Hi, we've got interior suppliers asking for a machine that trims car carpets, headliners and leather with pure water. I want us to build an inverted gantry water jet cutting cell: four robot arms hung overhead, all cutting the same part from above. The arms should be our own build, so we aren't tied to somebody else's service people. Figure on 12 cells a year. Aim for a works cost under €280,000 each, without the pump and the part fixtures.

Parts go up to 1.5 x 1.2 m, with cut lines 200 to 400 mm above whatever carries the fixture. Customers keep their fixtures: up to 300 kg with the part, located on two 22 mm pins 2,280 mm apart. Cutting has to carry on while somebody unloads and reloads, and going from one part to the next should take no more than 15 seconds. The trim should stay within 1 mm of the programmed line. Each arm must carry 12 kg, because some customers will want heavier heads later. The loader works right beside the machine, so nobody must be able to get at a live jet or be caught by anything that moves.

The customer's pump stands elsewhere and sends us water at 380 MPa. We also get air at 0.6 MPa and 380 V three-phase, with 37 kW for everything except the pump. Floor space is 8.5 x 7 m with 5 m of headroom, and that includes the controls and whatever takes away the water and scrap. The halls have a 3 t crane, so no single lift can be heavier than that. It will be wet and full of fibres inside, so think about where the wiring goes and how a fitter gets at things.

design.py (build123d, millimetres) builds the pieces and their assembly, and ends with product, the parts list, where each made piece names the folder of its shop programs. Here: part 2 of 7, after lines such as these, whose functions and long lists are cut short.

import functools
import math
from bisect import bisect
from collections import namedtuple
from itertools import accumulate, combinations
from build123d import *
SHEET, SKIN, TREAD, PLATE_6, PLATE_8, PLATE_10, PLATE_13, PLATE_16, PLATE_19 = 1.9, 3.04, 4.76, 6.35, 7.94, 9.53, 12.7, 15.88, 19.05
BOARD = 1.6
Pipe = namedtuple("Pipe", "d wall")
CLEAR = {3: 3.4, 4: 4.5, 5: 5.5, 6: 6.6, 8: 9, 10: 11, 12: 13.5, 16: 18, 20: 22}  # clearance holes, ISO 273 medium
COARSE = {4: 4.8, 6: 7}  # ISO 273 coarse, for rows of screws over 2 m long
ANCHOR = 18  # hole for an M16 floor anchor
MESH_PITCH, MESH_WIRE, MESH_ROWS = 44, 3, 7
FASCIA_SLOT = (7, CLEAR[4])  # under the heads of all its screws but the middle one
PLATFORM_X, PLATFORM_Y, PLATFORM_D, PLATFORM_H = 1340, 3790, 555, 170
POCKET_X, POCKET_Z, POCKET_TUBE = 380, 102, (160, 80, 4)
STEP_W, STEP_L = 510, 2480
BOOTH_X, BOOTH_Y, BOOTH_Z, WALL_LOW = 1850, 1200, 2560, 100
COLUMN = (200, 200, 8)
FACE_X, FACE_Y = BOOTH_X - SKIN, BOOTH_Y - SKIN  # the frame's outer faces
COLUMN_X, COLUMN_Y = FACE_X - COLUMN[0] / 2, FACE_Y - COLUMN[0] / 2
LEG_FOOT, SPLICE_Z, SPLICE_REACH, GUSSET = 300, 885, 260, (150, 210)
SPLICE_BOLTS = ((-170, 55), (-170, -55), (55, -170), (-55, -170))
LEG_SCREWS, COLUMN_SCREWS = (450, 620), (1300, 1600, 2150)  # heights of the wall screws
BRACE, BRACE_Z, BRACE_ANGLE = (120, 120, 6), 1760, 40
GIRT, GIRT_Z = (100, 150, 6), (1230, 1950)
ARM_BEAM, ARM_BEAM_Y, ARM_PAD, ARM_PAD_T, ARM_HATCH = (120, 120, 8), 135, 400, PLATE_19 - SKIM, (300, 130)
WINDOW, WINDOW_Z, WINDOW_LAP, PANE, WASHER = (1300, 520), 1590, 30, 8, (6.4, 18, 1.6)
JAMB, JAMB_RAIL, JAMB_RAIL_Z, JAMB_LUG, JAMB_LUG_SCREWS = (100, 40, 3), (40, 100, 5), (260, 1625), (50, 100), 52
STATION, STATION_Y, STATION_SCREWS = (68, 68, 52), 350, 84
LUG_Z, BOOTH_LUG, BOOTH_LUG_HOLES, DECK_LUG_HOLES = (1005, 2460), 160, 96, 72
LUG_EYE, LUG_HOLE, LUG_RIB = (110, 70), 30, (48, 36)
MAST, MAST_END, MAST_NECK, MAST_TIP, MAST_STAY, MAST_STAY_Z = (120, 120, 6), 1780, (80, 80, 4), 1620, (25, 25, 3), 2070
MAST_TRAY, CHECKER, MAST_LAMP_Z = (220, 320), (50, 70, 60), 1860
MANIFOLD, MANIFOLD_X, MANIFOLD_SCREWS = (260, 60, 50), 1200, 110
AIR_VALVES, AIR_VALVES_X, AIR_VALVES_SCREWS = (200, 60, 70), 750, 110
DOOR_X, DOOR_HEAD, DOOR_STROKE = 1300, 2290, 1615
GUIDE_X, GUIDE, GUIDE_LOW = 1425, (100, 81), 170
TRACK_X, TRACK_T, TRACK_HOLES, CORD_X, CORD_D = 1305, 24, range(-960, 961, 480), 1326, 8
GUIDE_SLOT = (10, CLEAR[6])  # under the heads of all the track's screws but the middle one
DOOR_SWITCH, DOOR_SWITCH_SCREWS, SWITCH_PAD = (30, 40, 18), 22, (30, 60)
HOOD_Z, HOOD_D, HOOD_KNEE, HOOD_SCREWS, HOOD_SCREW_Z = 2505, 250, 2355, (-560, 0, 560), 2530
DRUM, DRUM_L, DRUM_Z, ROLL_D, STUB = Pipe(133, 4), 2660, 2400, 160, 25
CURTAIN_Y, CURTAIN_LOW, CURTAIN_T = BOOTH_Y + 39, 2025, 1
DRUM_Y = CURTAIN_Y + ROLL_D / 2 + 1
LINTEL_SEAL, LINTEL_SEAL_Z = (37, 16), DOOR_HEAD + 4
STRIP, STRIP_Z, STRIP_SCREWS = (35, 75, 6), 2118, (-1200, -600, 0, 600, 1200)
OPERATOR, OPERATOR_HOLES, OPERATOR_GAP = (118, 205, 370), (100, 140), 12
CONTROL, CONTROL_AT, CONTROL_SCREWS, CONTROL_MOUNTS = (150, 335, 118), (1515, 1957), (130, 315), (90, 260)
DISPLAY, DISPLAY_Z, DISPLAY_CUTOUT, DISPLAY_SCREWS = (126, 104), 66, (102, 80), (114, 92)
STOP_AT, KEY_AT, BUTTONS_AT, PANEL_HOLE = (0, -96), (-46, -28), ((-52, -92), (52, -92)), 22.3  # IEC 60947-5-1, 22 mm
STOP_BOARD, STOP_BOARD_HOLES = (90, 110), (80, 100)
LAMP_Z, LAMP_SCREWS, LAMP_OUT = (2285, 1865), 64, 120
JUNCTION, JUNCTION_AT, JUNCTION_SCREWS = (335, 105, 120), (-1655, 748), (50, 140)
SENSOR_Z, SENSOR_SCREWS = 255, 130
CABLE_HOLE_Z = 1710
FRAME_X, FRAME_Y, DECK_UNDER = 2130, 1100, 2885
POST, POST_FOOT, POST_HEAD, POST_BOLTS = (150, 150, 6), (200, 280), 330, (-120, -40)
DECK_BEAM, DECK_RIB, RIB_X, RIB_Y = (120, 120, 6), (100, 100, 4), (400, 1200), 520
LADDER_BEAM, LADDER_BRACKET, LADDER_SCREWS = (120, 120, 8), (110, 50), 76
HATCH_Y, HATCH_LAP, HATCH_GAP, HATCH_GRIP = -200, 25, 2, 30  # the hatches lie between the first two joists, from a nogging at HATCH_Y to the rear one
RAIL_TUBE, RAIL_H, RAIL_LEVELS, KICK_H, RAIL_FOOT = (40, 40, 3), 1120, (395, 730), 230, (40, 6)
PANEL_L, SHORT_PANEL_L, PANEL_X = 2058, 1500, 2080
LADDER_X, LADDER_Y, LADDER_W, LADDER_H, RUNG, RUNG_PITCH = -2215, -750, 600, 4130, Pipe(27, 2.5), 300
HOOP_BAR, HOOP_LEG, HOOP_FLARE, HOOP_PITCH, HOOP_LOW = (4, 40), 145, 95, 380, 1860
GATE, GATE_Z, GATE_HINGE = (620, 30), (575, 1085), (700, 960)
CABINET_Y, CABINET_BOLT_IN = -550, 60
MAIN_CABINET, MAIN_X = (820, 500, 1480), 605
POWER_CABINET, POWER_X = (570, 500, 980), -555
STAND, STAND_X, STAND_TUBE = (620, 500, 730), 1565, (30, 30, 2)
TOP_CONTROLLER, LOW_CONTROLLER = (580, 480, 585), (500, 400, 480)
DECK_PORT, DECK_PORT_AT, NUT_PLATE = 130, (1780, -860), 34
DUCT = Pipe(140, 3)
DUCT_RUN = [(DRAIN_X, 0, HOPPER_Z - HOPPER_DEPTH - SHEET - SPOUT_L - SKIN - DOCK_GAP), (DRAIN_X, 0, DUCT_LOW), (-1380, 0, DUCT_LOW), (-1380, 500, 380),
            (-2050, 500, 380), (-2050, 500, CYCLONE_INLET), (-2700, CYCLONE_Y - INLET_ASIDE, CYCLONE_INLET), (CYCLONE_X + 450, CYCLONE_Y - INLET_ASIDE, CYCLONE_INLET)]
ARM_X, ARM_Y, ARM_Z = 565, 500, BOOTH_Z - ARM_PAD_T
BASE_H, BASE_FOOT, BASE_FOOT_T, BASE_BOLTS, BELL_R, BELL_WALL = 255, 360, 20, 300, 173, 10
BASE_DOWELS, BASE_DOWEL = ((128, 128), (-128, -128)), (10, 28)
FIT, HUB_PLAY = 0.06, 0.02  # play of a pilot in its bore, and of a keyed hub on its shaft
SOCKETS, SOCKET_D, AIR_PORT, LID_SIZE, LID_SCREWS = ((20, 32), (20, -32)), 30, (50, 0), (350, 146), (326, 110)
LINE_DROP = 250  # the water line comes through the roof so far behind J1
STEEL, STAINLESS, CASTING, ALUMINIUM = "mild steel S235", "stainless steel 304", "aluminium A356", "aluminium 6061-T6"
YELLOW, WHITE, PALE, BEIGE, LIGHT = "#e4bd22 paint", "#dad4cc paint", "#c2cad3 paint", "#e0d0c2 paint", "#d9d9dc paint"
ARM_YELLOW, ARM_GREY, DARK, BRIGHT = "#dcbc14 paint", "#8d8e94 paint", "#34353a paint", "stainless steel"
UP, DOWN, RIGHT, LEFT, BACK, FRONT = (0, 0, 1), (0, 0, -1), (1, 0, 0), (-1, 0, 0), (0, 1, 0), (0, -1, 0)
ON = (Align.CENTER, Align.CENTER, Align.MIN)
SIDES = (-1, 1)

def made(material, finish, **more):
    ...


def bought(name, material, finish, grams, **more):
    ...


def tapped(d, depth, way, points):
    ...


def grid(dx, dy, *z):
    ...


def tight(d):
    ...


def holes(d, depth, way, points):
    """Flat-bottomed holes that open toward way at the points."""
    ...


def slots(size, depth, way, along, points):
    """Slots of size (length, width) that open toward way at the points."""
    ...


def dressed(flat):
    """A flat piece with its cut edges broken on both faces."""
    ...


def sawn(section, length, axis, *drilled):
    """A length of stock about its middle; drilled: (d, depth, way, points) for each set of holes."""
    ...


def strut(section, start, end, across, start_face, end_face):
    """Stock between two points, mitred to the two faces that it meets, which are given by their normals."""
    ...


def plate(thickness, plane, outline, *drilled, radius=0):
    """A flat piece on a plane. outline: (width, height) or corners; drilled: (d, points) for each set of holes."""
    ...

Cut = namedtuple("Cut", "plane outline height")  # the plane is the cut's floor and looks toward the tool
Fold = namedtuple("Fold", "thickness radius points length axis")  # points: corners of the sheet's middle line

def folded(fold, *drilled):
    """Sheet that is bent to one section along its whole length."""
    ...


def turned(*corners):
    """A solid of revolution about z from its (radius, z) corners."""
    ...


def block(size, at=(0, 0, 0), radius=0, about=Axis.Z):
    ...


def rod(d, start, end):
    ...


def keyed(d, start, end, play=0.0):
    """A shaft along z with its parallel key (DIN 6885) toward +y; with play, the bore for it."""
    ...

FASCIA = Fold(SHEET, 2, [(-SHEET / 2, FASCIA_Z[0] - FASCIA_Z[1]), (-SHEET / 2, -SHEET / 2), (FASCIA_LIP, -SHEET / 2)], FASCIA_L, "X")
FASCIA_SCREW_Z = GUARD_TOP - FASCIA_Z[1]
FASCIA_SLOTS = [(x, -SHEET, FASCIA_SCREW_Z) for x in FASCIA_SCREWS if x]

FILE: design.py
@made(STEEL, YELLOW)
def make_fascia():
    """The middle screw places it along the rail; the others stand in slots."""
    with BuildPart() as fascia:
        add(folded(FASCIA, (CLEAR[4], SHEET, FRONT, [(0, -SHEET, FASCIA_SCREW_Z)])))
        add(slots(FASCIA_SLOT, SHEET, FRONT, RIGHT, FASCIA_SLOTS), mode=Mode.SUBTRACT)
    return fascia.part


def wire_mesh(columns):
    with BuildPart() as mesh:
        with BuildSketch(Plane.XZ):
            rim = Face.make_rect(columns * MESH_PITCH + MESH_WIRE, MESH_ROWS * MESH_PITCH + MESH_WIRE).outer_wire()
            cell = Face.make_rect(MESH_PITCH - MESH_WIRE, MESH_PITCH - MESH_WIRE).outer_wire()
            add(Face(rim, [at * cell for at in GridLocations(MESH_PITCH, MESH_PITCH, columns, MESH_ROWS).local_locations]))
        extrude(amount=MESH_WIRE)
    return mesh.part


@bought("welded wire mesh 44 x 44 x 3, cut to 839 x 311", STEEL, YELLOW, 700)
def make_front_mesh():
    return wire_mesh(19)


@bought("welded wire mesh 44 x 44 x 3, cut to 927 x 311", STEEL, YELLOW, 770)
def make_side_mesh():
    return wire_mesh(21)


@made(STEEL, BEIGE)
def make_platform_top():
    return dressed(plate(TREAD, Plane.XY, (2 * PLATFORM_X, PLATFORM_D)))


@made(STEEL, BEIGE)
def make_platform_skirt():
    w, h, wall = POCKET_TUBE
    with BuildPart() as skirt:
        with BuildSketch(Plane.XZ):
            Rectangle(2 * PLATFORM_X, PLATFORM_H - TREAD, align=(Align.CENTER, Align.MIN))
            with Locations((-POCKET_X, POCKET_Z), (POCKET_X, POCKET_Z)):
                RectangleRounded(w - 2 * wall, h - 2 * wall, 2, mode=Mode.SUBTRACT)
        extrude(amount=TREAD)
    return skirt.part


@made(STEEL, BEIGE, inside=DARK)
def make_fork_pocket():
    return sawn((POCKET_TUBE[1], POCKET_TUBE[0], POCKET_TUBE[2]), PLATFORM_D - 2 * TREAD, "Y")


@made(STEEL, BEIGE)
def make_platform_web():
    return plate(TREAD, Plane.YZ, (PLATFORM_D - 2 * TREAD, PLATFORM_H - TREAD))


STEP_HALF, STEP_TOP = (STEP_W - TREAD) / 2, PLATFORM_H - TREAD / 2
STEP = Fold(TREAD, 8, [(0, -STEP_HALF), (STEP_TOP, -STEP_HALF), (STEP_TOP, STEP_HALF), (0, STEP_HALF)], STEP_L, "Y")


@made(STEEL, BEIGE)
def make_side_step():
    return folded(STEP)


@made(STEEL, BEIGE)
def make_step_web():
    half, top = STEP_W / 2 - TREAD, PLATFORM_H - TREAD
    return plate(SKIN, Plane.XZ, [(-half, 0), (half, 0), (half, top - STEP.radius), (half - STEP.radius, top), (STEP.radius - half, top), (-half, top - STEP.radius)])


# ---- Booth frame. Legs and columns are drawn for the corner where +x and +y point outward
LEG_L = SPLICE_Z - 2 * PLATE_19
COLUMN_L = BOOTH_Z - SPLICE_Z - PLATE_19
COLUMN_MID = BOOTH_Z - COLUMN_L / 2
HALF = COLUMN[0] / 2
LAMP_HOLES = [z + s * LAMP_SCREWS / 2 for z in LAMP_Z for s in SIDES]
SENSOR_HOLES = [SENSOR_Z + s * SENSOR_SCREWS / 2 for s in SIDES]


def face_holes(d, heights, middle):
    return [(d, COLUMN[2], way, [(way[0] * HALF, way[1] * HALF, z - middle) for z in heights]) for way in (RIGHT, BACK)]


@made(STEEL, PALE)
def make_leg_foot():
    out, r = LEG_FOOT / 2, SPLICE_REACH
    return plate(PLATE_19, Plane.XY, [(out, out), (-r, out), (-r, -HALF), (-HALF, -r), (out, -r)], (ANCHOR, grid(LEG_FOOT - 56, LEG_FOOT - 56)), radius=12)


@made(STEEL, PALE)
def make_leg():
    return sawn(COLUMN, LEG_L, "Z", *face_holes(8, LEG_SCREWS, SPLICE_Z / 2), *face_holes(6, SENSOR_HOLES, SPLICE_Z / 2),
                *face_holes(11, [SENSOR_Z], SPLICE_Z / 2), *face_holes(25, [JUNCTION_AT[1]], SPLICE_Z / 2))


@made(STEEL, PALE)
def make_splice_plate():
    r = SPLICE_REACH
    return plate(PLATE_19, Plane.XY, [(HALF, HALF), (-r, HALF), (-r, -HALF), (-HALF, -r), (HALF, -r)], (CLEAR[20], SPLICE_BOLTS), (100, [(0, 0)]), radius=10)


@made(STEEL, PALE)
def make_gusset():
    w, h = GUSSET
    return plate(PLATE_13, Plane.XZ.offset(-PLATE_13 / 2), [(0, 0), (-w, 0), (-w, 25), (-25, h), (0, h)])


@made(STEEL, PALE)
def make_column():
    return sawn(COLUMN, COLUMN_L, "Z", *face_holes(8, COLUMN_SCREWS, COLUMN_MID), *face_holes(6, LAMP_HOLES, COLUMN_MID),
                *face_holes(11, LAMP_Z, COLUMN_MID), *face_holes(25, [CABLE_HOLE_Z], COLUMN_MID))


HOOD_HOLES = [s * GUIDE_X / 2 + x for s in SIDES for x in HOOD_SCREWS]


@made(STEEL, PALE)
def make_lintel():
    return sawn(COLUMN, 2 * (COLUMN_X - HALF), "X", (6, COLUMN[2], FRONT, [(x, -HALF, HOOD_SCREW_Z - BOOTH_Z + HALF) for x in HOOD_HOLES]))


@made(STEEL, PALE)
def make_eaves_beam():
    return sawn(COLUMN, 2 * (COLUMN_Y - HALF), "Y")


@made(STEEL, PALE)
def make_girt():
    return sawn(GIRT, 2 * (COLUMN_Y - HALF), "Y")


STATION_POINTS = [(s * STATION_SCREWS / 2, 0) for s in SIDES]


@made(STEEL, PALE)
def make_station_pad():
    return plate(PLATE_8, Plane.XY, (STATION_SCREWS + 20, STATION[1]), (5, STATION_POINTS), radius=5)


@made(STEEL, PALE)
def make_jamb_lug():
    return plate(PLATE_10, Plane.XZ, JAMB_LUG, (CLEAR[8], [(0, s * JAMB_LUG_SCREWS / 2) for s in SIDES]))


LINTEL_UNDER = BOOTH_Z - COLUMN[1]
BRACE_RUN = ((COLUMN_X - HALF, 0, BRACE_Z), (COLUMN_X - HALF - (LINTEL_UNDER - BRACE_Z) / math.tan(math.radians(BRACE_ANGLE)), 0, LINTEL_UNDER), BACK)


@made(STEEL, PALE)
def make_knee_brace():
    return strut(BRACE, *BRACE_RUN, RIGHT, UP)


@made(STEEL, PALE)
def make_arm_beam():
    """All four are tapped for the water lines' clamps, which stand on the inner two."""
    return sawn(ARM_BEAM, 2 * FACE_X, "X", (6, ARM_BEAM[2], UP, [(s * (ARM_X + LINE_DROP) + x, 0, ARM_BEAM[1] / 2) for s in SIDES for _, x in CLAMP_POINTS]))


@made(STEEL, PALE)
def make_mast_beam():
    return sawn(ARM_BEAM, 2 * FACE_X, "X", (8, ARM_BEAM[2], UP, [(MANIFOLD_X + s * MANIFOLD_SCREWS, 0, ARM_BEAM[1] / 2) for s in SIDES]),
                (6, ARM_BEAM[2], UP, [(AIR_VALVES_X + s * AIR_VALVES_SCREWS, 0, ARM_BEAM[1] / 2) for s in SIDES]),
                *[(25, ARM_BEAM[2], (0, 0, s), [(0, 0, s * ARM_BEAM[1] / 2)]) for s in SIDES])


@made(STEEL, PALE)
def make_arm_pad():
    """Through its hatch J1's motor and grease plugs are reached from the roof. All four pads are faced, drilled and reamed after the frame is welded."""
    with BuildPart() as pad:
        add(plate(ARM_PAD_T, Plane.XY, (ARM_PAD, ARM_PAD), (16, grid(BASE_BOLTS, BASE_BOLTS)), (6, grid(*LID_SCREWS)), (tight(BASE_DOWEL[0]), [(x, -y) for x, y in BASE_DOWELS]), radius=15))
        add(block((*ARM_HATCH, 3 * PLATE_19), radius=20), mode=Mode.SUBTRACT)
    return pad.part


ROOF_EDGES = (ARM_BEAM[0] / 2, ARM_Y - ARM_BEAM_Y - ARM_BEAM[0] / 2, ARM_Y + ARM_BEAM_Y + ARM_BEAM[0] / 2, FACE_Y)
ROOF_CABLE_HOLES = [(s * (ARM_X + LINE_DROP), 0) for s in SIDES]


@made(STEEL, PALE)
def make_inner_roof_sheet():
    return plate(SKIN, Plane.XY, (2 * FACE_X, ROOF_EDGES[1] - ROOF_EDGES[0]))


@made(STEEL, PALE)
def make_arm_roof_sheet():
    screws = [(s * ARM_X + x, y) for s in SIDES for x, y in grid(*LID_SCREWS)]
    with BuildPart() as sheet:
        add(plate(SKIN, Plane.XY, (2 * FACE_X, 2 * ARM_BEAM_Y - ARM_BEAM[0]), (CLEAR[6], screws), (25, ROOF_CABLE_HOLES)))
        for s in SIDES:
            add(block((*ARM_HATCH, 3 * SKIN), (s * ARM_X, 0, 0), 20), mode=Mode.SUBTRACT)
    return sheet.part


@made(STEEL, WHITE)
def make_outer_roof_sheet():
    return dressed(plate(SKIN, Plane.XY, (2 * FACE_X, ROOF_EDGES[3] - ROOF_EDGES[2]), (120, [(s * COLUMN_X, (ROOF_EDGES[3] - ROOF_EDGES[2]) / 2 - HALF) for s in SIDES])))


@made(STEEL, "#9a9088 paint")
def make_mast():
    length = BOOTH_Z - MAST_END
    lamp = [(0, -MAST[1] / 2, MAST_LAMP_Z - MAST_END - length / 2 + s * 42) for s in SIDES]
    return sawn(MAST, length, "Z", (5, MAST[2], FRONT, lamp), (11, MAST[2], FRONT, [(0, -MAST[1] / 2, MAST_LAMP_Z - MAST_END - length / 2)]))


@made(STEEL, "#9a9088 paint")
def make_mast_cap():
    return plate(PLATE_10, Plane.XY, MAST[:2], (40, [(0, 0)]), radius=9)


@made(STEEL, WHITE)
def make_mast_neck():
    return sawn(MAST_NECK, MAST_END - PLATE_10 - MAST_TIP, "Z")


CHECKERS = grid(2 * 82, 2 * 115)


@made(STEEL, DARK)
def make_mast_tray():
    return plate(PLATE_10, Plane.XY, MAST_TRAY, (CLEAR[6], [(x, y + s * 20) for x, y in CHECKERS for s in SIDES]), (40, [(0, 0)]), radius=15)


STAY_RUN = ((MAST[0] / 2, 0, MAST_STAY_Z), (MAST[0] / 2 + BOOTH_Z - MAST_STAY_Z, 0, BOOTH_Z), BACK)


@made(STEEL, DARK)
def make_mast_stay():
    return strut(MAST_STAY, *STAY_RUN, RIGHT, UP)


@bought("fork light barrier for nozzle checks, 24 V, IP67", "zinc", "#d6a816 plastic", 250, threads=tapped(6, 12, DOWN, [(0, s * 20, 0) for s in SIDES]))
def make_nozzle_checker():
    with BuildPart() as sensor:
        Box(*CHECKER, align=ON)
        add(block((30, CHECKER[1], 14), (CHECKER[0] / 2 - 15, 0, CHECKER[2] / 2)), mode=Mode.SUBTRACT)
        holes(6, 12, DOWN, [(0, s * 20, 0) for s in SIDES])
    return sensor.part


@bought("round LED work lamp 24 V 8 W, IP67", "PC", "white plastic", 180)
def make_mast_lamp():
    with BuildPart() as lamp:
        add(block((24, 104, 4), (0, 0, 2), 8))
        add(turned((0, 0), (34, 0), (34, 18), (28, 26), (0, 28)))
        holes(CLEAR[5], 4, UP, [(0, s * 42, 4) for s in SIDES])
    return lamp.part


@bought("high-pressure manifold 420 MPa, one inlet, four isolating valves", "stainless steel 316", BRIGHT, 6500)
def make_manifold():
    with BuildPart() as manifold:
        Box(*MANIFOLD, align=ON)
        for x in range(-75, 76, 50):
            add(rod(14, (x, 0, MANIFOLD[2]), (x, 0, MANIFOLD[2] + 40)))
            add(rod(8, (x, -30, MANIFOLD[2] + 36), (x, 30, MANIFOLD[2] + 36)))
        holes(CLEAR[8], MANIFOLD[2], UP, [(s * MANIFOLD_SCREWS, 0, MANIFOLD[2]) for s in SIDES])
    return manifold.part


@bought("valve island 24 V: filter regulator 0.6 MPa and four 3/2 valves, vented when off", "aluminium", "#44505c paint", 1300)
def make_air_valves():
    with BuildPart() as island:
        add(block(AIR_VALVES, (0, 0, AIR_VALVES[2] / 2), 4))
        Box(2 * AIR_VALVES_SCREWS + 20, 30, 6, align=ON)
        holes(CLEAR[6], 6, UP, [(s * AIR_VALVES_SCREWS, 0, 6) for s in SIDES])
    return island.part


# ---- Lifting lugs, drawn on a face that looks toward -y
@made(STEEL, WHITE)
def make_booth_lug_pad():
    return plate(PLATE_16, Plane.XZ, COLUMN[:2], (12, grid(BOOTH_LUG_HOLES, BOOTH_LUG_HOLES)), radius=5)


@made(STEEL, WHITE)
def make_deck_lug_pad():
    return plate(PLATE_16, Plane.XZ, DECK_BEAM[:2], (12, grid(DECK_LUG_HOLES, DECK_LUG_HOLES)), radius=9)


@made(STEEL, WHITE)
def make_booth_lug_plate():
    return plate(PLATE_13, Plane.XZ, (BOOTH_LUG, BOOTH_LUG), (CLEAR[12], grid(BOOTH_LUG_HOLES, BOOTH_LUG_HOLES)), radius=5)


@made(STEEL, WHITE)
def make_deck_lug_plate():
    return plate(PLATE_13, Plane.XZ, DECK_BEAM[:2], (CLEAR[12], grid(DECK_LUG_HOLES, DECK_LUG_HOLES)), radius=5)


@made(STEEL, WHITE)
def make_lug_eye():
    high, out = LUG_EYE
    outline = [(0, -high / 2), (0, high / 2), (-15, high / 2), (-out - 10, 18), (-out - 10, -18), (-15, -high / 2)]
    return plate(PLATE_13, Plane.YZ.offset(-PLATE_13 / 2), outline, (LUG_HOLE, [(16 - out, 0)]))


@made(STEEL, WHITE)
def make_lug_rib():
    w, out = LUG_RIB
    return plate(PLATE_6, Plane.XY.offset(-PLATE_6 / 2), [(0, 0), (w, 0), (w, -8), (8, -out), (0, -out)])


# ---- Walls. End walls are drawn for the front, in the booth's x and z about the cheek's own middle
CHEEK_X, CHEEK_Z = (DOOR_X + BOOTH_X) / 2, (WALL_LOW + BOOTH_Z) / 2
CONTROL_HOLES = [(CONTROL_AT[0] + x, CONTROL_AT[1] + z) for x, z in grid(*CONTROL_MOUNTS)]
JUNCTION_HOLES = [(JUNCTION_AT[0] + x, JUNCTION_AT[1]) for x in JUNCTION_SCREWS]
TRUNKING_X, TRUNKING_HOLES = -1610, (380, 600)


def cheek(side, *drilled):
    notch = COLUMN_X - HALF - 2
    outline = [(DOOR_X, WALL_LOW), (BOOTH_X, WALL_LOW), (BOOTH_X, LUG_Z[0] - HALF - 2), (notch, LUG_Z[0] - HALF - 2), (notch, LUG_Z[0] + HALF + 2),
               (BOOTH_X, LUG_Z[0] + HALF + 2), (BOOTH_X, LUG_Z[1] - HALF - 2), (notch, LUG_Z[1] - HALF - 2), (notch, BOOTH_Z), (DOOR_X, BOOTH_Z)]
    common = [(CLEAR[8], [(side * COLUMN_X, z) for z in LEG_SCREWS + COLUMN_SCREWS]), (CLEAR[6], [(side * COLUMN_X, z) for z in SENSOR_HOLES]), (11, [(side * COLUMN_X, SENSOR_Z)])]
    own = lambda points: [(x - side * CHEEK_X, z - CHEEK_Z) for x, z in points]
    return dressed(plate(SKIN, Plane.XZ, own([(side * x, z) for x, z in outline]), *[(d, own(points)) for d, points in (*common, *drilled)]))


@made(STEEL, WHITE)
def make_left_cheek():
    return cheek(-1, (CLEAR[6], [(-COLUMN_X, z) for z in LAMP_HOLES]), (CLEAR[6], JUNCTION_HOLES + [(TRUNKING_X, z) for z in TRUNKING_HOLES]),
                 (11, [(-COLUMN_X, z) for z in LAMP_Z]), (25, [(-COLUMN_X, JUNCTION_AT[1])]))


@made(STEEL, WHITE)
def make_right_cheek():
    return cheek(1, (CLEAR[6], CONTROL_HOLES), (25, [(COLUMN_X, CABLE_HOLE_Z)]))


HEADER_Z = (DOOR_HEAD + BOOTH_Z) / 2


@made(STEEL, WHITE)
def make_header_sheet():
    return dressed(plate(SKIN, Plane.XZ, (2 * DOOR_X, BOOTH_Z - DOOR_HEAD), (COARSE[6], [(x, HOOD_SCREW_Z - HEADER_Z) for x in HOOD_HOLES])))


@made(STEEL, PALE)
def make_jamb():
    return sawn(JAMB, LINTEL_UNDER - 5 - WALL_LOW, "Z")


JAMB_RAIL_L = COLUMN_X - HALF - 5 - DOOR_X - JAMB[0]


JAMB_LUG_X = COLUMN_X - HALF - JAMB_LUG[0] / 2
JAMB_RAIL_X = DOOR_X + JAMB[0] + JAMB_RAIL_L / 2


@made(STEEL, PALE)
def make_jamb_rail():
    w, _, wall = JAMB_RAIL
    return sawn(JAMB_RAIL, JAMB_RAIL_L, "X", (8, wall, BACK, [(JAMB_LUG_X - JAMB_RAIL_X, w / 2, s * JAMB_LUG_SCREWS / 2) for s in SIDES]))


SIDE_SPLIT = SPLICE_Z + PLATE_19
UPPER_SIDE_Z, LOWER_SIDE_Z = (SIDE_SPLIT + BOOTH_Z) / 2, (WALL_LOW + SIDE_SPLIT) / 2
WINDOW_SCREWS = [(k * (WINDOW[0] + WINDOW_LAP) / 4, s * (WINDOW[1] + WINDOW_LAP) / 2) for k in range(-2, 3) for s in (-1, 0, 1) if s or abs(k) == 2]


@made(STEEL, PALE)
def make_upper_side_wall():
    with BuildPart() as wall:
        with BuildSketch(Plane.YZ):
            Rectangle(2 * FACE_Y, BOOTH_Z - SIDE_SPLIT)
            with Locations(*[(s * COLUMN_Y, z - UPPER_SIDE_Z) for s in SIDES for z in COLUMN_SCREWS]):
                Circle(CLEAR[8] / 2, mode=Mode.SUBTRACT)
            with Locations((0, WINDOW_Z - UPPER_SIDE_Z)):
                RectangleRounded(*WINDOW, 20, mode=Mode.SUBTRACT)
                with Locations(*WINDOW_SCREWS):
                    Circle(CLEAR[6] / 2, mode=Mode.SUBTRACT)
        extrude(amount=SKIN)
    return dressed(wall.part)


def lower_side_wall(*drilled):
    screws = [(s * COLUMN_Y, z - LOWER_SIDE_Z) for s in SIDES for z in LEG_SCREWS]
    return dressed(plate(SKIN, Plane.YZ, (2 * FACE_Y, SIDE_SPLIT - WALL_LOW), (CLEAR[8], screws), *drilled))


@made(STEEL, PALE)
def make_lower_side_wall():
    return lower_side_wall()


@made(STEEL, PALE)
def make_duct_wall():
    return lower_side_wall((DUCT.d + 10, [(-DUCT_RUN[4][1], DUCT_RUN[4][2] - LOWER_SIDE_Z)]))


WINDOW_HOLES = [(CLEAR[8], PANE, RIGHT, [(PANE, y, z) for y, z in WINDOW_SCREWS])]  # oversize, as the pane grows with heat


@made("PC", "#20262c plastic")
def make_window():
    """It lies inside the wall, bedded in silicone, so a blow from the booth presses it on its lap."""
    return machined(plate(PANE, Plane.YZ, [side + 2 * WINDOW_LAP + 10 for side in WINDOW], radius=12), [], WINDOW_HOLES)


@bought("large washer ISO 7093 M6", STAINLESS, BRIGHT, 3)
def make_window_washer():
    bore, outside, thickness = WASHER
    return turned((bore / 2, 0), (outside / 2, 0), (outside / 2, thickness), (bore / 2, thickness))


# ---- Roll-up doors
GUIDE_FOLD = Fold(SKIN, 3.2, [(-SKIN / 2, 0), (-SKIN / 2, SKIN / 2 - GUIDE[1]), (-GUIDE[0], SKIN / 2 - GUIDE[1])], DOOR_HEAD - GUIDE_LOW, "Z")
HOOD = Fold(SHEET, 2, [(-SHEET / 2, HOOD_SCREW_Z + 15 - DRUM_Z), (-SHEET / 2, HOOD_Z - DRUM_Z), (-HOOD_D, HOOD_Z - DRUM_Z), (-HOOD_D, HOOD_KNEE - DRUM_Z),
                       (80 - HOOD_D, DOOR_HEAD + 2 - DRUM_Z), (-GUIDE[1] - 10, DOOR_HEAD + 2 - DRUM_Z)], GUIDE_X - 1, "X")
DRUM_OUT = DRUM_Y - BOOTH_Y
GUIDE_Z = (DOOR_HEAD + GUIDE_LOW) / 2
TRACK_Y = BOOTH_Y - CURTAIN_Y
GUIDE_SLOTS = [(0, TRACK_Y, z) for z in TRACK_HOLES if z]


@made(STEEL, PALE)
def make_door_guide():
    """The middle screw sets the track's height; the others stand in slots."""
    with BuildPart() as guide:
        add(folded(GUIDE_FOLD, (CLEAR[6], SKIN, RIGHT, [(0, TRACK_Y, 0)])))
        add(slots(GUIDE_SLOT, SKIN, RIGHT, UP, GUIDE_SLOTS), mode=Mode.SUBTRACT)
    return guide.part


TRACK_BACK = GUIDE_X - SKIN
TRACK_POINTS = [(TRACK_BACK, 0, z) for z in TRACK_HOLES]


@bought("curtain side track for an 8 mm edge cord, cut to 2120", "aluminium", "#c8841c paint", 7600, threads=tapped(6, 16, RIGHT, TRACK_POINTS))
def make_cord_track():
    """The cord slides in it and can't be pulled out through the slot."""
    half = [(TRACK_BACK, TRACK_T / 2), (TRACK_BACK - 20, TRACK_T / 2), (TRACK_BACK - 20, 2), (CORD_X + 10, 2), (CORD_X + 10, TRACK_T / 2), (TRACK_X, TRACK_T / 2)]
    with BuildPart() as track:
        with BuildSketch():
            Polygon(*half, *[(x, -y) for x, y in half[::-1]], align=None)
            with Locations((CORD_X, 0)):
                Circle(CORD_D / 2 + 1, mode=Mode.SUBTRACT)
                Rectangle(2 * (CORD_X - TRACK_X), 3 * CURTAIN_T, align=(Align.MAX, Align.CENTER), mode=Mode.SUBTRACT)
        extrude(amount=GUIDE_FOLD.length / 2, both=True)
        holes(6, 16, RIGHT, TRACK_POINTS)
    return track.part


DOOR_SWITCH_POINTS = [(0, s * DOOR_SWITCH_SCREWS / 2) for s in SIDES]
DOOR_TAG_X = DOOR_SWITCH[1] / 2 + 2 - DOOR_X


@made(STEEL, PALE)
def make_switch_pad():
    return plate(PLATE_6, Plane.XY, SWITCH_PAD, (4, DOOR_SWITCH_POINTS), radius=3)


def door_sensor():
    with BuildPart() as case:
        add(block(DOOR_SWITCH, (0, 0, DOOR_SWITCH[2] / 2), 3))
        with Locations(*[(x, y, DOOR_SWITCH[2]) for x, y in DOOR_SWITCH_POINTS]):
            CounterBoreHole(CLEAR[4] / 2, 4, 4)
    return case.part


@bought("coded RFID safety switch 24 V, 2 OSSD, IP69, sees its tag within 15", "PBT-GF30", "#d6a816 plastic", 50)
def make_door_switch():
    """The tag on the curtain's strip stands 9 before it only while the door is right down."""
    return door_sensor()


@bought("coded tag for an RFID safety switch", "PBT-GF30", "#d6a816 plastic", 25)
def make_door_tag():
    return door_sensor()


# Each hood is in two halves, as the brake is 2500 long
@made(STEEL, LIGHT)
def make_hood():
    return folded(HOOD, (CLEAR[6], SHEET, FRONT, [(x, -SHEET, HOOD_SCREW_Z - DRUM_Z) for x in HOOD_SCREWS]))


@made(STEEL, LIGHT)
def make_drum_cheek():
    """Carries a drum bearing; the drum's stub comes in through the slot."""
    nose, top, knee, low = DRUM_OUT - HOOD_D + 4, HOOD_Z - DRUM_Z - 5, HOOD_KNEE - DRUM_Z + 2, DOOR_HEAD - DRUM_Z + 7
    with BuildPart() as side:
        with BuildSketch(Plane.YZ.offset(-PLATE_8 / 2)):
            Polygon((DRUM_OUT, low), (DRUM_OUT, top), (nose, top), (nose, knee), (nose + 78, low), align=None)
            with Locations((nose, 0)):
                SlotCenterToCenter(-2 * nose, STUB + 15, mode=Mode.SUBTRACT)
            with Locations(*[(0, s * DRUM_BEARING_E / 2) for s in SIDES]):
                Circle(CLEAR[12] / 2, mode=Mode.SUBTRACT)
            with Locations(*grid(*OPERATOR_HOLES)):
                Circle(4, mode=Mode.SUBTRACT)
        extrude(amount=PLATE_8)
    return side.part


@made(STEEL, LIGHT)
def make_drum():
    return sawn(DRUM, DRUM_L, "X")


@made(STEEL, LIGHT)
def make_drum_disc():
    with BuildPart() as disc:
        with BuildSketch(Plane.YZ.offset(-PLATE_10 / 2)):
            Circle(DRUM.d / 2 - DRUM.wall - 0.1)
            Circle(STUB / 2 + 0.1, mode=Mode.SUBTRACT)
        extrude(amount=PLATE_10)
    return disc.part


IDLE_STUB_L, DRIVE_STUB_L, STUB_IN, STUB_KEY = 125, 215, DRUM_L / 2 - 25, (8, 4, 50)


def stub_outline(length):
    r = (STUB - HUB_PLAY) / 2
    return [(0, 0), (r - 1, 0), (r, 1), (r, length - 1), (r - 1, length), (0, length)]


@made(STEEL, "bright steel")
def make_idle_stub():
    return turned(*stub_outline(IDLE_STUB_L))


KEY_SEAT = Plane((0, STUB / 2 - STUB_KEY[1], DRIVE_STUB_L - 10 - STUB_KEY[2] / 2), x_dir=UP, z_dir=BACK)
KEYWAY = Cut(KEY_SEAT, SlotOverall(STUB_KEY[2] + 0.02, STUB_KEY[0] + 0.02).face(), STUB_KEY[1] + 1)  # DIN 6885


@made(STEEL, "bright steel")
def make_drive_stub():
    return machined(turned(*stub_outline(DRIVE_STUB_L)), [KEYWAY], [])

@bought("parallel key DIN 6885 A 8 x 7 x 50", "steel C45", "bright steel", 21)
def make_stub_key():
    with BuildPart() as key:
        with BuildSketch(KEY_SEAT):
            SlotOverall(STUB_KEY[2], STUB_KEY[0])
        extrude(amount=7)
    return key.part


DRUM_BEARING = "oval flanged bearing unit UCFL205, shaft 25, bolts 99 apart"
DRUM_BEARING_A = 130  # length of the flange
DRUM_BEARING_W = 68  # width of the flange
DRUM_BEARING_E = 99  # bolt spacing
DRUM_BEARING_HOLE = 16  # bolt hole
DRUM_BEARING_G = 14  # flange thickness
DRUM_BEARING_HUB = 27  # height of the housing
DRUM_BEARING_I = 16  # height of the bearing's middle
DRUM_BEARING_BORE = 25  # shaft diameter
DRUM_BEARING_SEAT = 52  # ball seat of the insert
DRUM_BEARING_B = 34.1  # inner ring's length
DRUM_BEARING_SHORT = 14.3  # inner ring from the middle to its short end
DRUM_BEARING_BO = 17  # insert's outer ring width
DRUM_BEARING_RIM = 33.7  # inner ring's outside
DRUM_BEARING_GRUB = 6  # two grub screws, 120 degrees apart
DRUM_BEARING_KEY = 3  # hexagon key for them
DRUM_BEARING_END = 5  # grub screws from the long end
BEARING_POINTS = [(s * DRUM_BEARING_E / 2, 0, DRUM_BEARING_G) for s in SIDES]


@bought(DRUM_BEARING, "cast iron", "#2c4a78 paint", 430)
def make_drum_bearing_housing():
    with BuildPart() as housing:
        with BuildSketch():
            Circle(DRUM_BEARING_W / 2)
            with Locations((-DRUM_BEARING_E / 2, 0), (DRUM_BEARING_E / 2, 0)):
                Circle((DRUM_BEARING_A - DRUM_BEARING_E) / 2)
            make_hull()
        extrude(amount=DRUM_BEARING_G)
        fillet(housing.edges().group_by(Axis.Z)[-1], 1.5)
        with Locations((0, 0, DRUM_BEARING_G)):
            Cone(DRUM_BEARING_W / 2 - 2, 0.46 * DRUM_BEARING_W, DRUM_BEARING_HUB - DRUM_BEARING_G, align=(Align.CENTER, Align.CENTER, Align.MIN))
        with Locations(Pos(0, 0, (DRUM_BEARING_G + DRUM_BEARING_HUB) / 2 + 1) * Rot(0, 0, -50) * Rot(0, 90, 0)):  # the grease nipple
            Cylinder(3.5, DRUM_BEARING_W / 2 + 4, align=(Align.CENTER, Align.CENTER, Align.MIN))
            Cylinder(2.2, DRUM_BEARING_W / 2 + 8, align=(Align.CENTER, Align.CENTER, Align.MIN))
        with Locations((0, 0, DRUM_BEARING_I)):
            Sphere(DRUM_BEARING_SEAT / 2 + 0.05, mode=Mode.SUBTRACT)  # the insert swivels in this seat
        with Locations((0, 0, DRUM_BEARING_I / 2)):
            Box(DRUM_BEARING_SEAT + 0.1, DRUM_BEARING_BO + 0.6, DRUM_BEARING_I, mode=Mode.SUBTRACT)  # the insert goes in here, turned on edge
        Cylinder(0.43 * DRUM_BEARING_W, 0.7 * DRUM_BEARING_G, mode=Mode.SUBTRACT)  # the back is hollow
        with Locations((-DRUM_BEARING_E / 2, 0), (DRUM_BEARING_E / 2, 0)):
            Cylinder(DRUM_BEARING_HOLE / 2, 3 * DRUM_BEARING_G, mode=Mode.SUBTRACT)
    return housing.part


@bought(DRUM_BEARING, "bearing steel 100Cr6 with rubber seals", "bright steel", 105)
def make_drum_bearing_outer_ring():
    with BuildPart() as ring:
        Sphere(DRUM_BEARING_SEAT / 2)
        Cylinder(DRUM_BEARING_SEAT, DRUM_BEARING_BO, mode=Mode.INTERSECT)
        Cylinder(DRUM_BEARING_RIM / 2 + 0.05, DRUM_BEARING_BO, mode=Mode.SUBTRACT)
        with Locations((0, 0, -DRUM_BEARING_BO / 2), (0, 0, DRUM_BEARING_BO / 2)):
            Cylinder(0.2 * DRUM_BEARING_RIM + 0.3 * DRUM_BEARING_SEAT, 2.4, mode=Mode.SUBTRACT)  # the seals lie a little deep
    return Pos(0, 0, DRUM_BEARING_I) * ring.part


@bought(DRUM_BEARING, "bearing steel 100Cr6", "bright steel", 86)
def make_drum_bearing_inner_ring():
    with BuildPart() as ring:
        Cylinder(DRUM_BEARING_RIM / 2, DRUM_BEARING_B, align=(Align.CENTER, Align.CENTER, Align.MIN))
        chamfer(ring.edges().filter_by(GeomType.CIRCLE), 0.6)
        Cylinder(DRUM_BEARING_BORE / 2, 3 * DRUM_BEARING_B, mode=Mode.SUBTRACT)
        for turn in (-100, 20):
            side = Pos(0, 0, DRUM_BEARING_B - DRUM_BEARING_END) * Rot(0, 0, turn) * Pos(DRUM_BEARING_RIM / 2, 0, 0) * Rot(0, 90, 0)
            with Locations(side):
                Cylinder(DRUM_BEARING_GRUB / 2, 1.6, mode=Mode.SUBTRACT)  # a grub screw, just under the surface
            with BuildSketch(Plane(side)):
                RegularPolygon(DRUM_BEARING_KEY / math.sqrt(3), 6)
            extrude(amount=-3, mode=Mode.SUBTRACT)
    return Pos(0, 0, DRUM_BEARING_I - DRUM_BEARING_SHORT) * ring.part


DOOR_OPERATOR = "servo gear motor for doors, 0.75 kW 400 V, hollow shaft, 120 rpm, 45 N m, with brake and encoder"


@bought(DOOR_OPERATOR, "aluminium", PALE, 14000)
def make_door_operator():
    deep, wide, high = OPERATOR
    with BuildPart() as case:
        add(block((wide, high, deep), (0, HOOD_Z + 5 - DRUM_Z - high / 2, OPERATOR_GAP + deep / 2), 18, Axis.Y))
        with Locations(*grid(*OPERATOR_HOLES, 0)):
            Cylinder(10, OPERATOR_GAP + 1, align=ON)
        with Locations(*grid(*OPERATOR_HOLES, OPERATOR_GAP + deep)):
            CounterBoreHole(4.5, 8, 19)
        holes(45.2, 90, DOWN, [(0, 0, OPERATOR_GAP)])
        holes(52.2, 10.3, DOWN, [(0, 0, OPERATOR_GAP + 9.85)])
    return case.part


@bought(DOOR_OPERATOR, "steel C45", "bright steel", 780)
def make_operator_sleeve():
    with BuildPart() as sleeve:
        add(rod(45, (0, 0, OPERATOR_GAP), (0, 0, OPERATOR_GAP + 89.8)))
        add(rod(52, (0, 0, OPERATOR_GAP + 10), (0, 0, OPERATOR_GAP + 20)))
        add(keyed(STUB, 0, 110, 0.04), mode=Mode.SUBTRACT)
    return sleeve.part


CURTAIN = "door curtain, PVC-coated fabric 1 mm, 2660 x 2900, with edge cords and a wireless safety edge"
CURTAIN_W, STRIP_L = 2 * CORD_X + CORD_D, 2 * DOOR_X


@bought(CURTAIN, "fabric", "#e8901a fabric", 7000)
def make_curtain_roll():
    return sawn(Pipe(ROLL_D, (ROLL_D - DRUM.d - 0.1) / 2), CURTAIN_W, "X")


@bought(CURTAIN, "fabric", "#e8901a fabric", 1300)
def make_curtain():
    """What hangs free of the roll while the door is open."""
    with BuildPart() as cloth:
        Box(2 * CORD_X, CURTAIN_T, DRUM_Z - CURTAIN_LOW - 20, align=ON)
        with GridLocations(2 * CORD_X, 1, 2, 1):  # edge cords
            Cylinder(CORD_D / 2, HOOD_KNEE - CURTAIN_LOW - 20, align=ON)
        with Locations((0, 0, -6)):  # soft closing edge
            Cylinder(14, STRIP_L, rotation=(0, 90, 0))
        holes(COARSE[4], CURTAIN_T, FRONT, [(x, -CURTAIN_T / 2, STRIP_Z - CURTAIN_LOW - 20) for x in STRIP_SCREWS])
    return cloth.part


@bought("lintel lip seal 37 x 16, 2600 long, self-adhesive", "rubber EPDM", "black rubber", 600)
def make_lintel_seal():
    """Keeps the spray in; the curtain runs down past its lip."""
    with BuildPart() as seal:
        with BuildSketch(Plane.YZ):
            Polygon((0, 0), (-LINTEL_SEAL[0], 0), (-LINTEL_SEAL[0], 3), (-4, 4), (-4, LINTEL_SEAL[1]), (0, LINTEL_SEAL[1]), align=None)
        extrude(amount=DOOR_X, both=True)
    return seal.part


def strip(walls, *drilled):
    """walls: (hole, side) for each wall that is drilled for the screws through the curtain."""
    return sawn(STRIP, STRIP_L, "X", *[(d, STRIP[2], (0, s, 0), [(x, s * STRIP[0] / 2, 0) for x in STRIP_SCREWS]) for d, s in walls], *drilled)


@made("aluminium 6063-T6", "#e6e2e2 paint")
def make_front_strip():
    return strip([(4, 1)])


@made("aluminium 6063-T6", "#e6e2e2 paint")
def make_back_strip():
    return strip([(COARSE[4], -1), (CLEAR[8], 1)], (4, STRIP[2], UP, [(DOOR_TAG_X + x, 0, STRIP[1] / 2) for _, x in DOOR_SWITCH_POINTS]))


# ---- Fittings on the end walls, drawn with +z out of the wall and +y up
@bought("die-cast enclosure 150 x 335 x 118, IP65, with cable gland M25", "aluminium", LIGHT, 2100,
        threads=tapped(4, 12, UP, grid(*CONTROL_SCREWS, CONTROL[2])) + tapped(3, 8, UP, grid(*STOP_BOARD_HOLES, 14)))
def make_control_box():
    w, h, deep = CONTROL
    with BuildPart() as box:
        add(block(CONTROL, (0, 0, deep / 2), 8))
        add(block((w - 6, h - 6, deep), (0, 0, 4 + deep / 2), 5), mode=Mode.SUBTRACT)
        with Locations(*grid(*CONTROL_SCREWS, 0)):
            Cylinder(8.5, deep, align=ON)
        with Locations(*grid(*STOP_BOARD_HOLES, 0)):
            Cylinder(3.5, 14, align=ON)
        holes(4, 12, UP, grid(*CONTROL_SCREWS, deep))
        holes(3, 8, UP, grid(*STOP_BOARD_HOLES, 14))
        holes(CLEAR[6], 4, UP, grid(*CONTROL_MOUNTS, 4))
        add(rod(30, (20, -h / 2, 60), (20, -h / 2 - 30, 60)))
        holes(15, 33, FRONT, [(20, -h / 2 - 30, 60)])
    return box.part


@made(STEEL, LIGHT)
def make_control_panel():
    with BuildPart() as panel:
        with BuildSketch():
            RectangleRounded(*CONTROL[:2], 8)
            with Locations((0, DISPLAY_Z)):
                Rectangle(*DISPLAY_CUTOUT, mode=Mode.SUBTRACT)
                with Locations(*grid(*DISPLAY_SCREWS)):
                    Circle(CLEAR[3] / 2, mode=Mode.SUBTRACT)
            with Locations(STOP_AT, KEY_AT, *BUTTONS_AT):
                Circle(PANEL_HOLE / 2, mode=Mode.SUBTRACT)
            with Locations(*grid(*CONTROL_SCREWS)):
                Circle(CLEAR[4] / 2, mode=Mode.SUBTRACT)
        extrude(amount=SHEET)
    return panel.part


TOUCH_PANEL = "touch panel 4.3 inch, 24 V 5 W, IP65"


@bought(TOUCH_PANEL, "ABS", "#3c4048 plastic", 280, threads=tapped(3, 5, DOWN, grid(*DISPLAY_SCREWS, 0)))
def make_display():
    with BuildPart() as display:
        add(block((*DISPLAY, 6), (0, 0, 3), 4))
        add(block((DISPLAY_CUTOUT[0] - 1, DISPLAY_CUTOUT[1] - 1, 30), (0, 0, -15)))
        holes(3, 5, DOWN, grid(*DISPLAY_SCREWS, 0))
        add(block((80, 52, 2), (0, 8, 6)), mode=Mode.SUBTRACT)
    return display.part


@bought(TOUCH_PANEL, "glass", "#3c64c8 plastic", 20)
def make_screen():
    return block((80, 52, 1), (0, 8, 5.5))


def panel_stem():
    """The threaded body and the contact blocks of a 22 mm panel control."""
    with BuildPart() as stem:
        add(rod(22, (0, 0, 0), (0, 0, -14)))
        add(block((15, 15, 33), (0, 0, -30.5)))
    return stem.part


STEM_THREAD = [{"male": True, "d": 22, "pitch": 1.5, "from": [0, 0, -14], "to": [0, 0, -0.5]}]
STOP_BUTTON = "mushroom stop switch for a 22 mm hole, latching, two break contacts 24 V 3 A, with yellow disc"


@bought(STOP_BUTTON, "PA6", "#e8c020 plastic", 45, threads=STEM_THREAD)
def make_stop_button_body():
    with BuildPart() as body:
        add(panel_stem())
        add(turned((0, 0), (30, 0), (30, 2), (15, 2), (15, 18), (0, 18)))
    return body.part


@bought(STOP_BUTTON, "PA6", "red plastic", 14)
def make_stop_button_head():
    return turned((0, 18), (20, 18), (20, 29), (15, 36), (0, 39))


STOP_STATION = "emergency stop station IP67, latching mushroom, two break contacts 24 V 3 A"


@bought(STOP_STATION, "PC", "#e8c020 plastic", 170)
def make_stop_station():
    with BuildPart() as station:
        add(block(STATION, (0, 0, STATION[2] / 2), 8))
        add(block((STATION_SCREWS + 14, 20, 4), (0, 0, 2), 5))
        add(rod(30, (0, 0, STATION[2]), (0, 0, STATION[2] + 14)))
        add(rod(18, (0, -STATION[1] / 2, 26), (0, -STATION[1] / 2 - 18, 26)))  # cable gland
        holes(CLEAR[5], 4, UP, [(x, y, 4) for x, y in STATION_POINTS])
    return station.part


@bought(STOP_STATION, "PA6", "red plastic", 14)
def make_stop_station_head():
    top = STATION[2] + 14
    return turned((0, top), (16, top), (16, top + 9), (12, top + 14), (0, top + 16))


@bought("start switch for a 22 mm hole, one make contact 24 V 3 A", "PA6", "#24282c plastic", 40, threads=STEM_THREAD)
def make_push_button():
    with BuildPart() as button:
        add(panel_stem())
        add(turned((0, 0), (14.5, 0), (14.5, 10), (12, 12), (12, 10), (0, 10)))
    return button.part


@bought("mode switch with key for a 22 mm hole, one make contact 24 V 3 A", "PA6", "#24282c plastic", 70, threads=STEM_THREAD)
def make_key_switch():
    with BuildPart() as switch:
        add(panel_stem())
        add(turned((0, 0), (14.5, 0), (14.5, 10), (10, 18), (0, 18)))
        add(block((2, 20, 22), (0, 0, 28)))
    return switch.part


@bought("panel nut M22 x 1.5", "PA6", "grey plastic", 4, threads=[{"male": False, "d": 22, "pitch": 1.5, "from": [0, 0, 0], "to": [0, 0, 6]}])
def make_panel_nut():
    return turned((11, 0), (14.5, 0), (14.5, 6), (11, 6))


@made("FR4", "green")
def make_stop_board():
    return plate(BOARD, Plane.XY, STOP_BOARD, (3.2, grid(*STOP_BOARD_HOLES)))


def lamp_arm(rise):
    with BuildPart() as arm:
        with BuildLine():
            FilletPolyline((0, 0, 2), (0, 0, LAMP_OUT), (0, rise, LAMP_OUT), radius=30)
        with BuildSketch(Plane.XY.offset(2)):
            Circle(9)
        sweep()
        add(block((44, LAMP_SCREWS + 24, 4), (0, 0, 2), 20))
        holes(CLEAR[6], 4, UP, [(0, s * LAMP_SCREWS / 2, 4) for s in SIDES])
    return arm.part


TOWER, BEACON = "signal tower 24 V LED, green, on a pole with wall foot", "rotating beacon 24 V LED, amber, with wall arm"
TOWER_RISE, BEACON_RISE = 330, 65


@bought(TOWER, "aluminium", "#8c8e90 paint", 350)
def make_tower_pole():
    return lamp_arm(TOWER_RISE)


@bought(TOWER, "PC", "#30e0a0 plastic", 200)
def make_tower_lamp():
    return turned((0, 0), (16, 0), (28, 20), (28, 128), (22, 135), (0, 135))


@bought(BEACON, "aluminium", DARK, 200)
def make_beacon_arm():
    return lamp_arm(BEACON_RISE)


@bought(BEACON, "PC", "#d0601c plastic", 350)
def make_beacon():
    return turned((0, 0), (45, 0), (45, 40), (40, 44), (39, 95), (32, 113), (18, 122), (0, 124))


@bought("junction box 335 x 105 x 120 with five sockets, IP65", "aluminium", WHITE, 2600)
def make_junction_box():
    with BuildPart() as box:
        add(block(JUNCTION, (0, 0, JUNCTION[2] / 2), 6))
        for x in range(-120, 121, 60):
            add(rod(24, (x, JUNCTION[1] / 2, 80), (x, JUNCTION[1] / 2 + (40 if x == 120 else 12), 80)))
        with Locations(*[(x, 0, JUNCTION[2]) for x in JUNCTION_SCREWS]):
            CounterBoreHole(CLEAR[6] / 2, 7, JUNCTION[2] - 6)
    return box.part


TRUNKING_Z = (JUNCTION_AT[1] - JUNCTION[1] / 2 - 2 + PLATFORM_H) / 2


@bought("cable trunking 50 x 60 with lid, cut to 524", "PVC", "#dad4cc plastic", 350)
def make_trunking():
    length = 2 * (TRUNKING_Z - PLATFORM_H)
    with BuildPart() as duct:
        add(block((50, length, 60), (0, 0, 30)))
        add(block((46, length, 56), (0, 0, 30)), mode=Mode.SUBTRACT)
        holes(CLEAR[6], 2, UP, [(0, z - TRUNKING_Z, 2) for z in TRUNKING_HOLES])
        holes(13, 2, UP, [(0, z - TRUNKING_Z, 60) for z in TRUNKING_HOLES])
    return duct.part


@bought("safety radar sensor on a swivel bracket, 24 V, 2 OSSD, sees a person within 4 m", "aluminium", "#5c5c60 paint", 600)
def make_safety_sensor():
    with BuildPart() as sensor:
        add(block((60, SENSOR_SCREWS + 30, 4), (0, 0, 2), 6))
        add(block((50, 96, 56), (0, 0, 30), 6))
        add(rod(24, (0, 14, 56), (0, 14, 64)))
        holes(CLEAR[6], 4, UP, [(0, s * SENSOR_SCREWS / 2, 4) for s in SIDES])
    return sensor.part


# ---- Outer frame and deck
POST_X, POST_Y, POST_L = FRAME_X - POST[0] / 2, FRAME_Y - POST[1] / 2, DECK_UNDER - 2 * PLATE_16 - PLATE_19
HEAD_X = FRAME_X - POST_HEAD / 2
BEAM_X, BEAM_Y, BEAM_Z = FRAME_X - DECK_BEAM[0] / 2, FRAME_Y - DECK_BEAM[0] / 2, DECK_UNDER + DECK_BEAM[1] / 2
INNER_X = FRAME_X - DECK_BEAM[0]
PANEL_MID = PANEL_L / 2 + 1
STILE_Y = [LADDER_Y + s * (LADDER_W - RAIL_TUBE[0]) / 2 for s in SIDES]


def cabinet_bolts(size):
    return grid(size[0] - 2 * CABINET_BOLT_IN, size[1] - 2 * CABINET_BOLT_IN)


STAND_LEGS = grid(STAND[0] - STAND_TUBE[0], STAND[1] - STAND_TUBE[0])
STAND_FOOT, STAND_BOLT_IN = (40, 90), 45
STAND_BOLTS = [(x, y - math.copysign(STAND_BOLT_IN, y)) for x, y in STAND_LEGS]
CONTROLLER_EAR = 20


def controller_bolts(size):
    return grid(size[0] - 100, size[1] + CONTROLLER_EAR)


DECK_BOLTS = [(at + x, CABINET_Y + y) for at, points in ((MAIN_X, cabinet_bolts(MAIN_CABINET)), (POWER_X, cabinet_bolts(POWER_CABINET)), (STAND_X, STAND_BOLTS),
                                                          (STAND_X, controller_bolts(LOW_CONTROLLER))) for x, y in points]


@made(STEEL, WHITE)
def make_post_foot():
    return plate(PLATE_16, Plane.XY, POST_FOOT, (ANCHOR, grid(POST_FOOT[0] - 70, POST_FOOT[1] - 60)), radius=10)


@made(STEEL, WHITE)
def make_post():
    return sawn(POST, POST_L, "Z")


@made(STEEL, WHITE)
def make_post_head():
    return plate(PLATE_16, Plane.XY, (POST_HEAD, POST[1]), (CLEAR[16], [(x, 0) for x in POST_BOLTS]))


@made(STEEL, WHITE)
def make_deck_pad():
    return plate(PLATE_19, Plane.XY, (POST_HEAD, POST[1]), (16, [(x, 0) for x in POST_BOLTS]))


@made(STEEL, WHITE)
def make_deck_end_beam():
    return sawn(DECK_BEAM, 2 * INNER_X, "X")


@made(STEEL, WHITE)
def make_deck_right_beam():
    return sawn(DECK_BEAM, 2 * FRAME_Y, "Y")


LADDER_BOLTS = [y + s * LADDER_SCREWS / 2 for y in STILE_Y for s in SIDES]


@made(STEEL, WHITE)
def make_deck_left_beam():
    return sawn(LADDER_BEAM, 2 * FRAME_Y, "Y", (8, LADDER_BEAM[2], LEFT, [(-LADDER_BEAM[0] / 2, y, 0) for y in LADDER_BOLTS]))


@made(STEEL, WHITE)
def make_joist():
    return sawn(DECK_RIB, 2 * (FRAME_Y - DECK_BEAM[0]), "Y")


OUTER_NOGGING_L = INNER_X - RIB_X[1] - DECK_RIB[0] / 2


@made(STEEL, WHITE)
def make_nogging():
    return sawn(DECK_RIB, 2 * RIB_X[0] - DECK_RIB[0], "X")


@made(STEEL, WHITE)
def make_outer_nogging():
    return sawn(DECK_RIB, OUTER_NOGGING_L, "X")


@made(STEEL, WHITE)
def make_nut_plate():
    """Under the deck, for a cabinet's screw"""
    return plate(PLATE_10, Plane.XY, (NUT_PLATE, NUT_PLATE), (8, [(0, 0)]), radius=3)


DECK_PLATE_X = (RIB_X[0] + FRAME_X) / 2
HATCH_EDGES = (RIB_X[0], RIB_X[1] - DECK_RIB[0] / 2 + HATCH_LAP), (HATCH_Y + DECK_RIB[0] / 2 - HATCH_LAP, RIB_Y - DECK_RIB[0] / 2 + HATCH_LAP)
HATCH, HATCH_AT = [high - low for low, high in HATCH_EDGES], [(low + high) / 2 for low, high in HATCH_EDGES]


def deck_plate(k):
    """The plates meet on the inner joists; the outer two are notched for the hatches."""
    width, middle = FRAME_X - RIB_X[0] if k else 2 * RIB_X[0], k * DECK_PLATE_X
    own = lambda points: [(x - middle, y) for x, y in points if abs(x - middle) < width / 2]
    rows = [(CLEAR[8], own(DECK_BOLTS)), (DECK_PORT, own([DECK_PORT_AT]))]
    with BuildPart() as sheet:
        add(plate(TREAD, Plane.XY, (width, 2 * FRAME_Y), *[row for row in rows if row[1]]))
        if k:
            add(block((*HATCH, 3 * TREAD), (k * HATCH_AT[0] - middle, HATCH_AT[1], 0)), mode=Mode.SUBTRACT)
    return dressed(sheet.part)


@made(STEEL, WHITE)
def make_deck_hatch():
    w, deep = HATCH[0] - 2 * HATCH_GAP, HATCH[1] - 2 * HATCH_GAP
    return plate(PLATE_6, Plane.XY, (w, deep), (HATCH_GRIP, [(s * (w / 2 - 120), 0) for s in SIDES]), radius=5)


@made(STEEL, WHITE)
def make_left_deck_plate():
    return deck_plate(-1)


@made(STEEL, WHITE)
def make_middle_deck_plate():
    return deck_plate(0)


@made(STEEL, WHITE)
def make_right_deck_plate():
    return deck_plate(1)


# ---- Guard rail panels, drawn along x with the outside toward -y; their feet are welded to the deck
RAIL_POST_L = RAIL_H - RAIL_TUBE[1] - RAIL_FOOT[1]


def knee_rail_length(length):
    return (length - 3 * RAIL_TUBE[0]) / 2


@made(STEEL, YELLOW)
def make_rail_post():
    return sawn(RAIL_TUBE, RAIL_POST_L, "Z")


@made(STEEL, YELLOW)
def make_corner_post():
    return sawn(RAIL_TUBE, RAIL_H - RAIL_FOOT[1], "Z")


@made(STEEL, YELLOW)
def make_corner_foot():
    return sawn(RAIL_FOOT, RAIL_TUBE[0], "X")


@made(STEEL, YELLOW)
def make_rail_foot():
    return sawn(RAIL_FOOT, PANEL_L, "X")


@made(STEEL, YELLOW)
def make_hand_rail():
    return sawn(RAIL_TUBE, PANEL_L, "X")


@made(STEEL, YELLOW)
def make_knee_rail():
    return sawn(RAIL_TUBE, knee_rail_length(PANEL_L), "X")


@made(STEEL, YELLOW)
def make_kick_plate():
    return dressed(plate(SHEET, Plane.XZ, (PANEL_L, KICK_H)))


@made(STEEL, YELLOW)
def make_short_rail_foot():
    return sawn(RAIL_FOOT, SHORT_PANEL_L, "X")


@made(STEEL, YELLOW)
def make_short_hand_rail():
    return sawn(RAIL_TUBE, SHORT_PANEL_L, "X")


@made(STEEL, YELLOW)
def make_short_knee_rail():
    return sawn(RAIL_TUBE, knee_rail_length(SHORT_PANEL_L), "X")


@made(STEEL, YELLOW)
def make_short_kick_plate():
    return dressed(plate(SHEET, Plane.XZ, (SHORT_PANEL_L, KICK_H)))


# The gate stands in the rail's gap at the ladder. It is drawn shut, about its hinge, and opens toward +x, onto the deck
SAFETY_GATE = "self-closing ladder gate 620 x 510, EN ISO 14122-3, with weld-on spring hinge"
GATE_R, GATE_PIN, GATE_LUG = GATE[1] / 2, 12, 8


@bought(SAFETY_GATE, STEEL, YELLOW, 750)
def make_gate_hinge():
    low, high = GATE_HINGE
    with BuildPart() as hinge:
        add(block((RAIL_TUBE[0] - 10, 6, high - low + 2 * GATE_LUG), (-GATE_R - RAIL_TUBE[0] / 2, 3 - GATE_R, (low + high) / 2)))
        for z in (low - GATE_LUG, high):
            extrude(Plane.XY.offset(z) * hull((0, 0, GATE_PIN), (-GATE_R - RAIL_TUBE[0] / 2, -7, 6)), amount=GATE_LUG, dir=UP)
        add(rod(GATE_PIN, (0, 0, low), (0, 0, high)))
    return hinge.part


@bought(SAFETY_GATE, STEEL, YELLOW, 4200)
def make_gate():
    (low, high), near = GATE_HINGE, 3 * GATE_R
    with BuildPart() as leaf:
        with BuildSketch(Plane.YZ):
            with Locations(((near + GATE[0]) / 2, sum(GATE_Z) / 2)):
                RectangleRounded(GATE[0] - near + GATE[1], GATE_Z[1] - GATE_Z[0] + GATE[1], 2 * GATE[1])
                RectangleRounded(GATE[0] - near - GATE[1], GATE_Z[1] - GATE_Z[0] - GATE[1], GATE[1], mode=Mode.SUBTRACT)
        extrude(amount=GATE_R, both=True)
        add(rod(2 * GATE_PIN, (0, 0, low + 0.2), (0, 0, high - 0.2)))  # holds the spring
        add(block((GATE_LUG, near, high - low - 80), (0, near / 2, (low + high) / 2)))
        holes(GATE_PIN + 0.2, high - low, UP, [(0, 0, high)])
    return leaf.part


# ---- Caged ladder, drawn about the middle between its stiles, with the cage toward -x
STILE_L = LADDER_H - TREAD
HOOP_R = (LADDER_W + HOOP_BAR[0]) / 2
HOOP_X = RAIL_TUBE[0] / 2 - HOOP_LEG  # centre of the hoops' arcs
HOOP_Z = [LADDER_H - HOOP_BAR[1] / 2 - k * HOOP_PITCH for k in range(6)]
SPACER_L = -LADDER_X - FRAME_X - RAIL_TUBE[0] / 2 - PLATE_6


@made(STEEL, YELLOW)
def make_stile():
    return sawn(RAIL_TUBE, STILE_L, "Z")


@made(STEEL, YELLOW)
def make_rung():
    return sawn(RUNG, LADDER_W - 2 * RAIL_TUBE[0], "Y")


@made(STEEL, YELLOW)
def make_ladder_spacer():
    return sawn(RUNG, SPACER_L, "X")


@made(STEEL, YELLOW)
def make_ladder_bracket():
    return plate(PLATE_6, Plane.YZ, LADDER_BRACKET, (CLEAR[8], [(s * LADDER_SCREWS / 2, 0) for s in SIDES]), radius=6)


def hoop(leg):
    with BuildPart() as band:
        with BuildLine():
            Line((0, -HOOP_R), (-leg, -HOOP_R))
            ThreePointArc((-leg, -HOOP_R), (-leg - HOOP_R, 0), (-leg, HOOP_R))
            Line((-leg, HOOP_R), (0, HOOP_R))
        with BuildSketch(Plane.YZ):
            with Locations((-HOOP_R, 0)):
                Rectangle(*HOOP_BAR)
        sweep()
    return band.part


@made(STEEL, YELLOW)
def make_hoop():
    return hoop(HOOP_LEG)


@made(STEEL, YELLOW)
def make_flared_hoop():
    return hoop(HOOP_LEG + HOOP_FLARE)
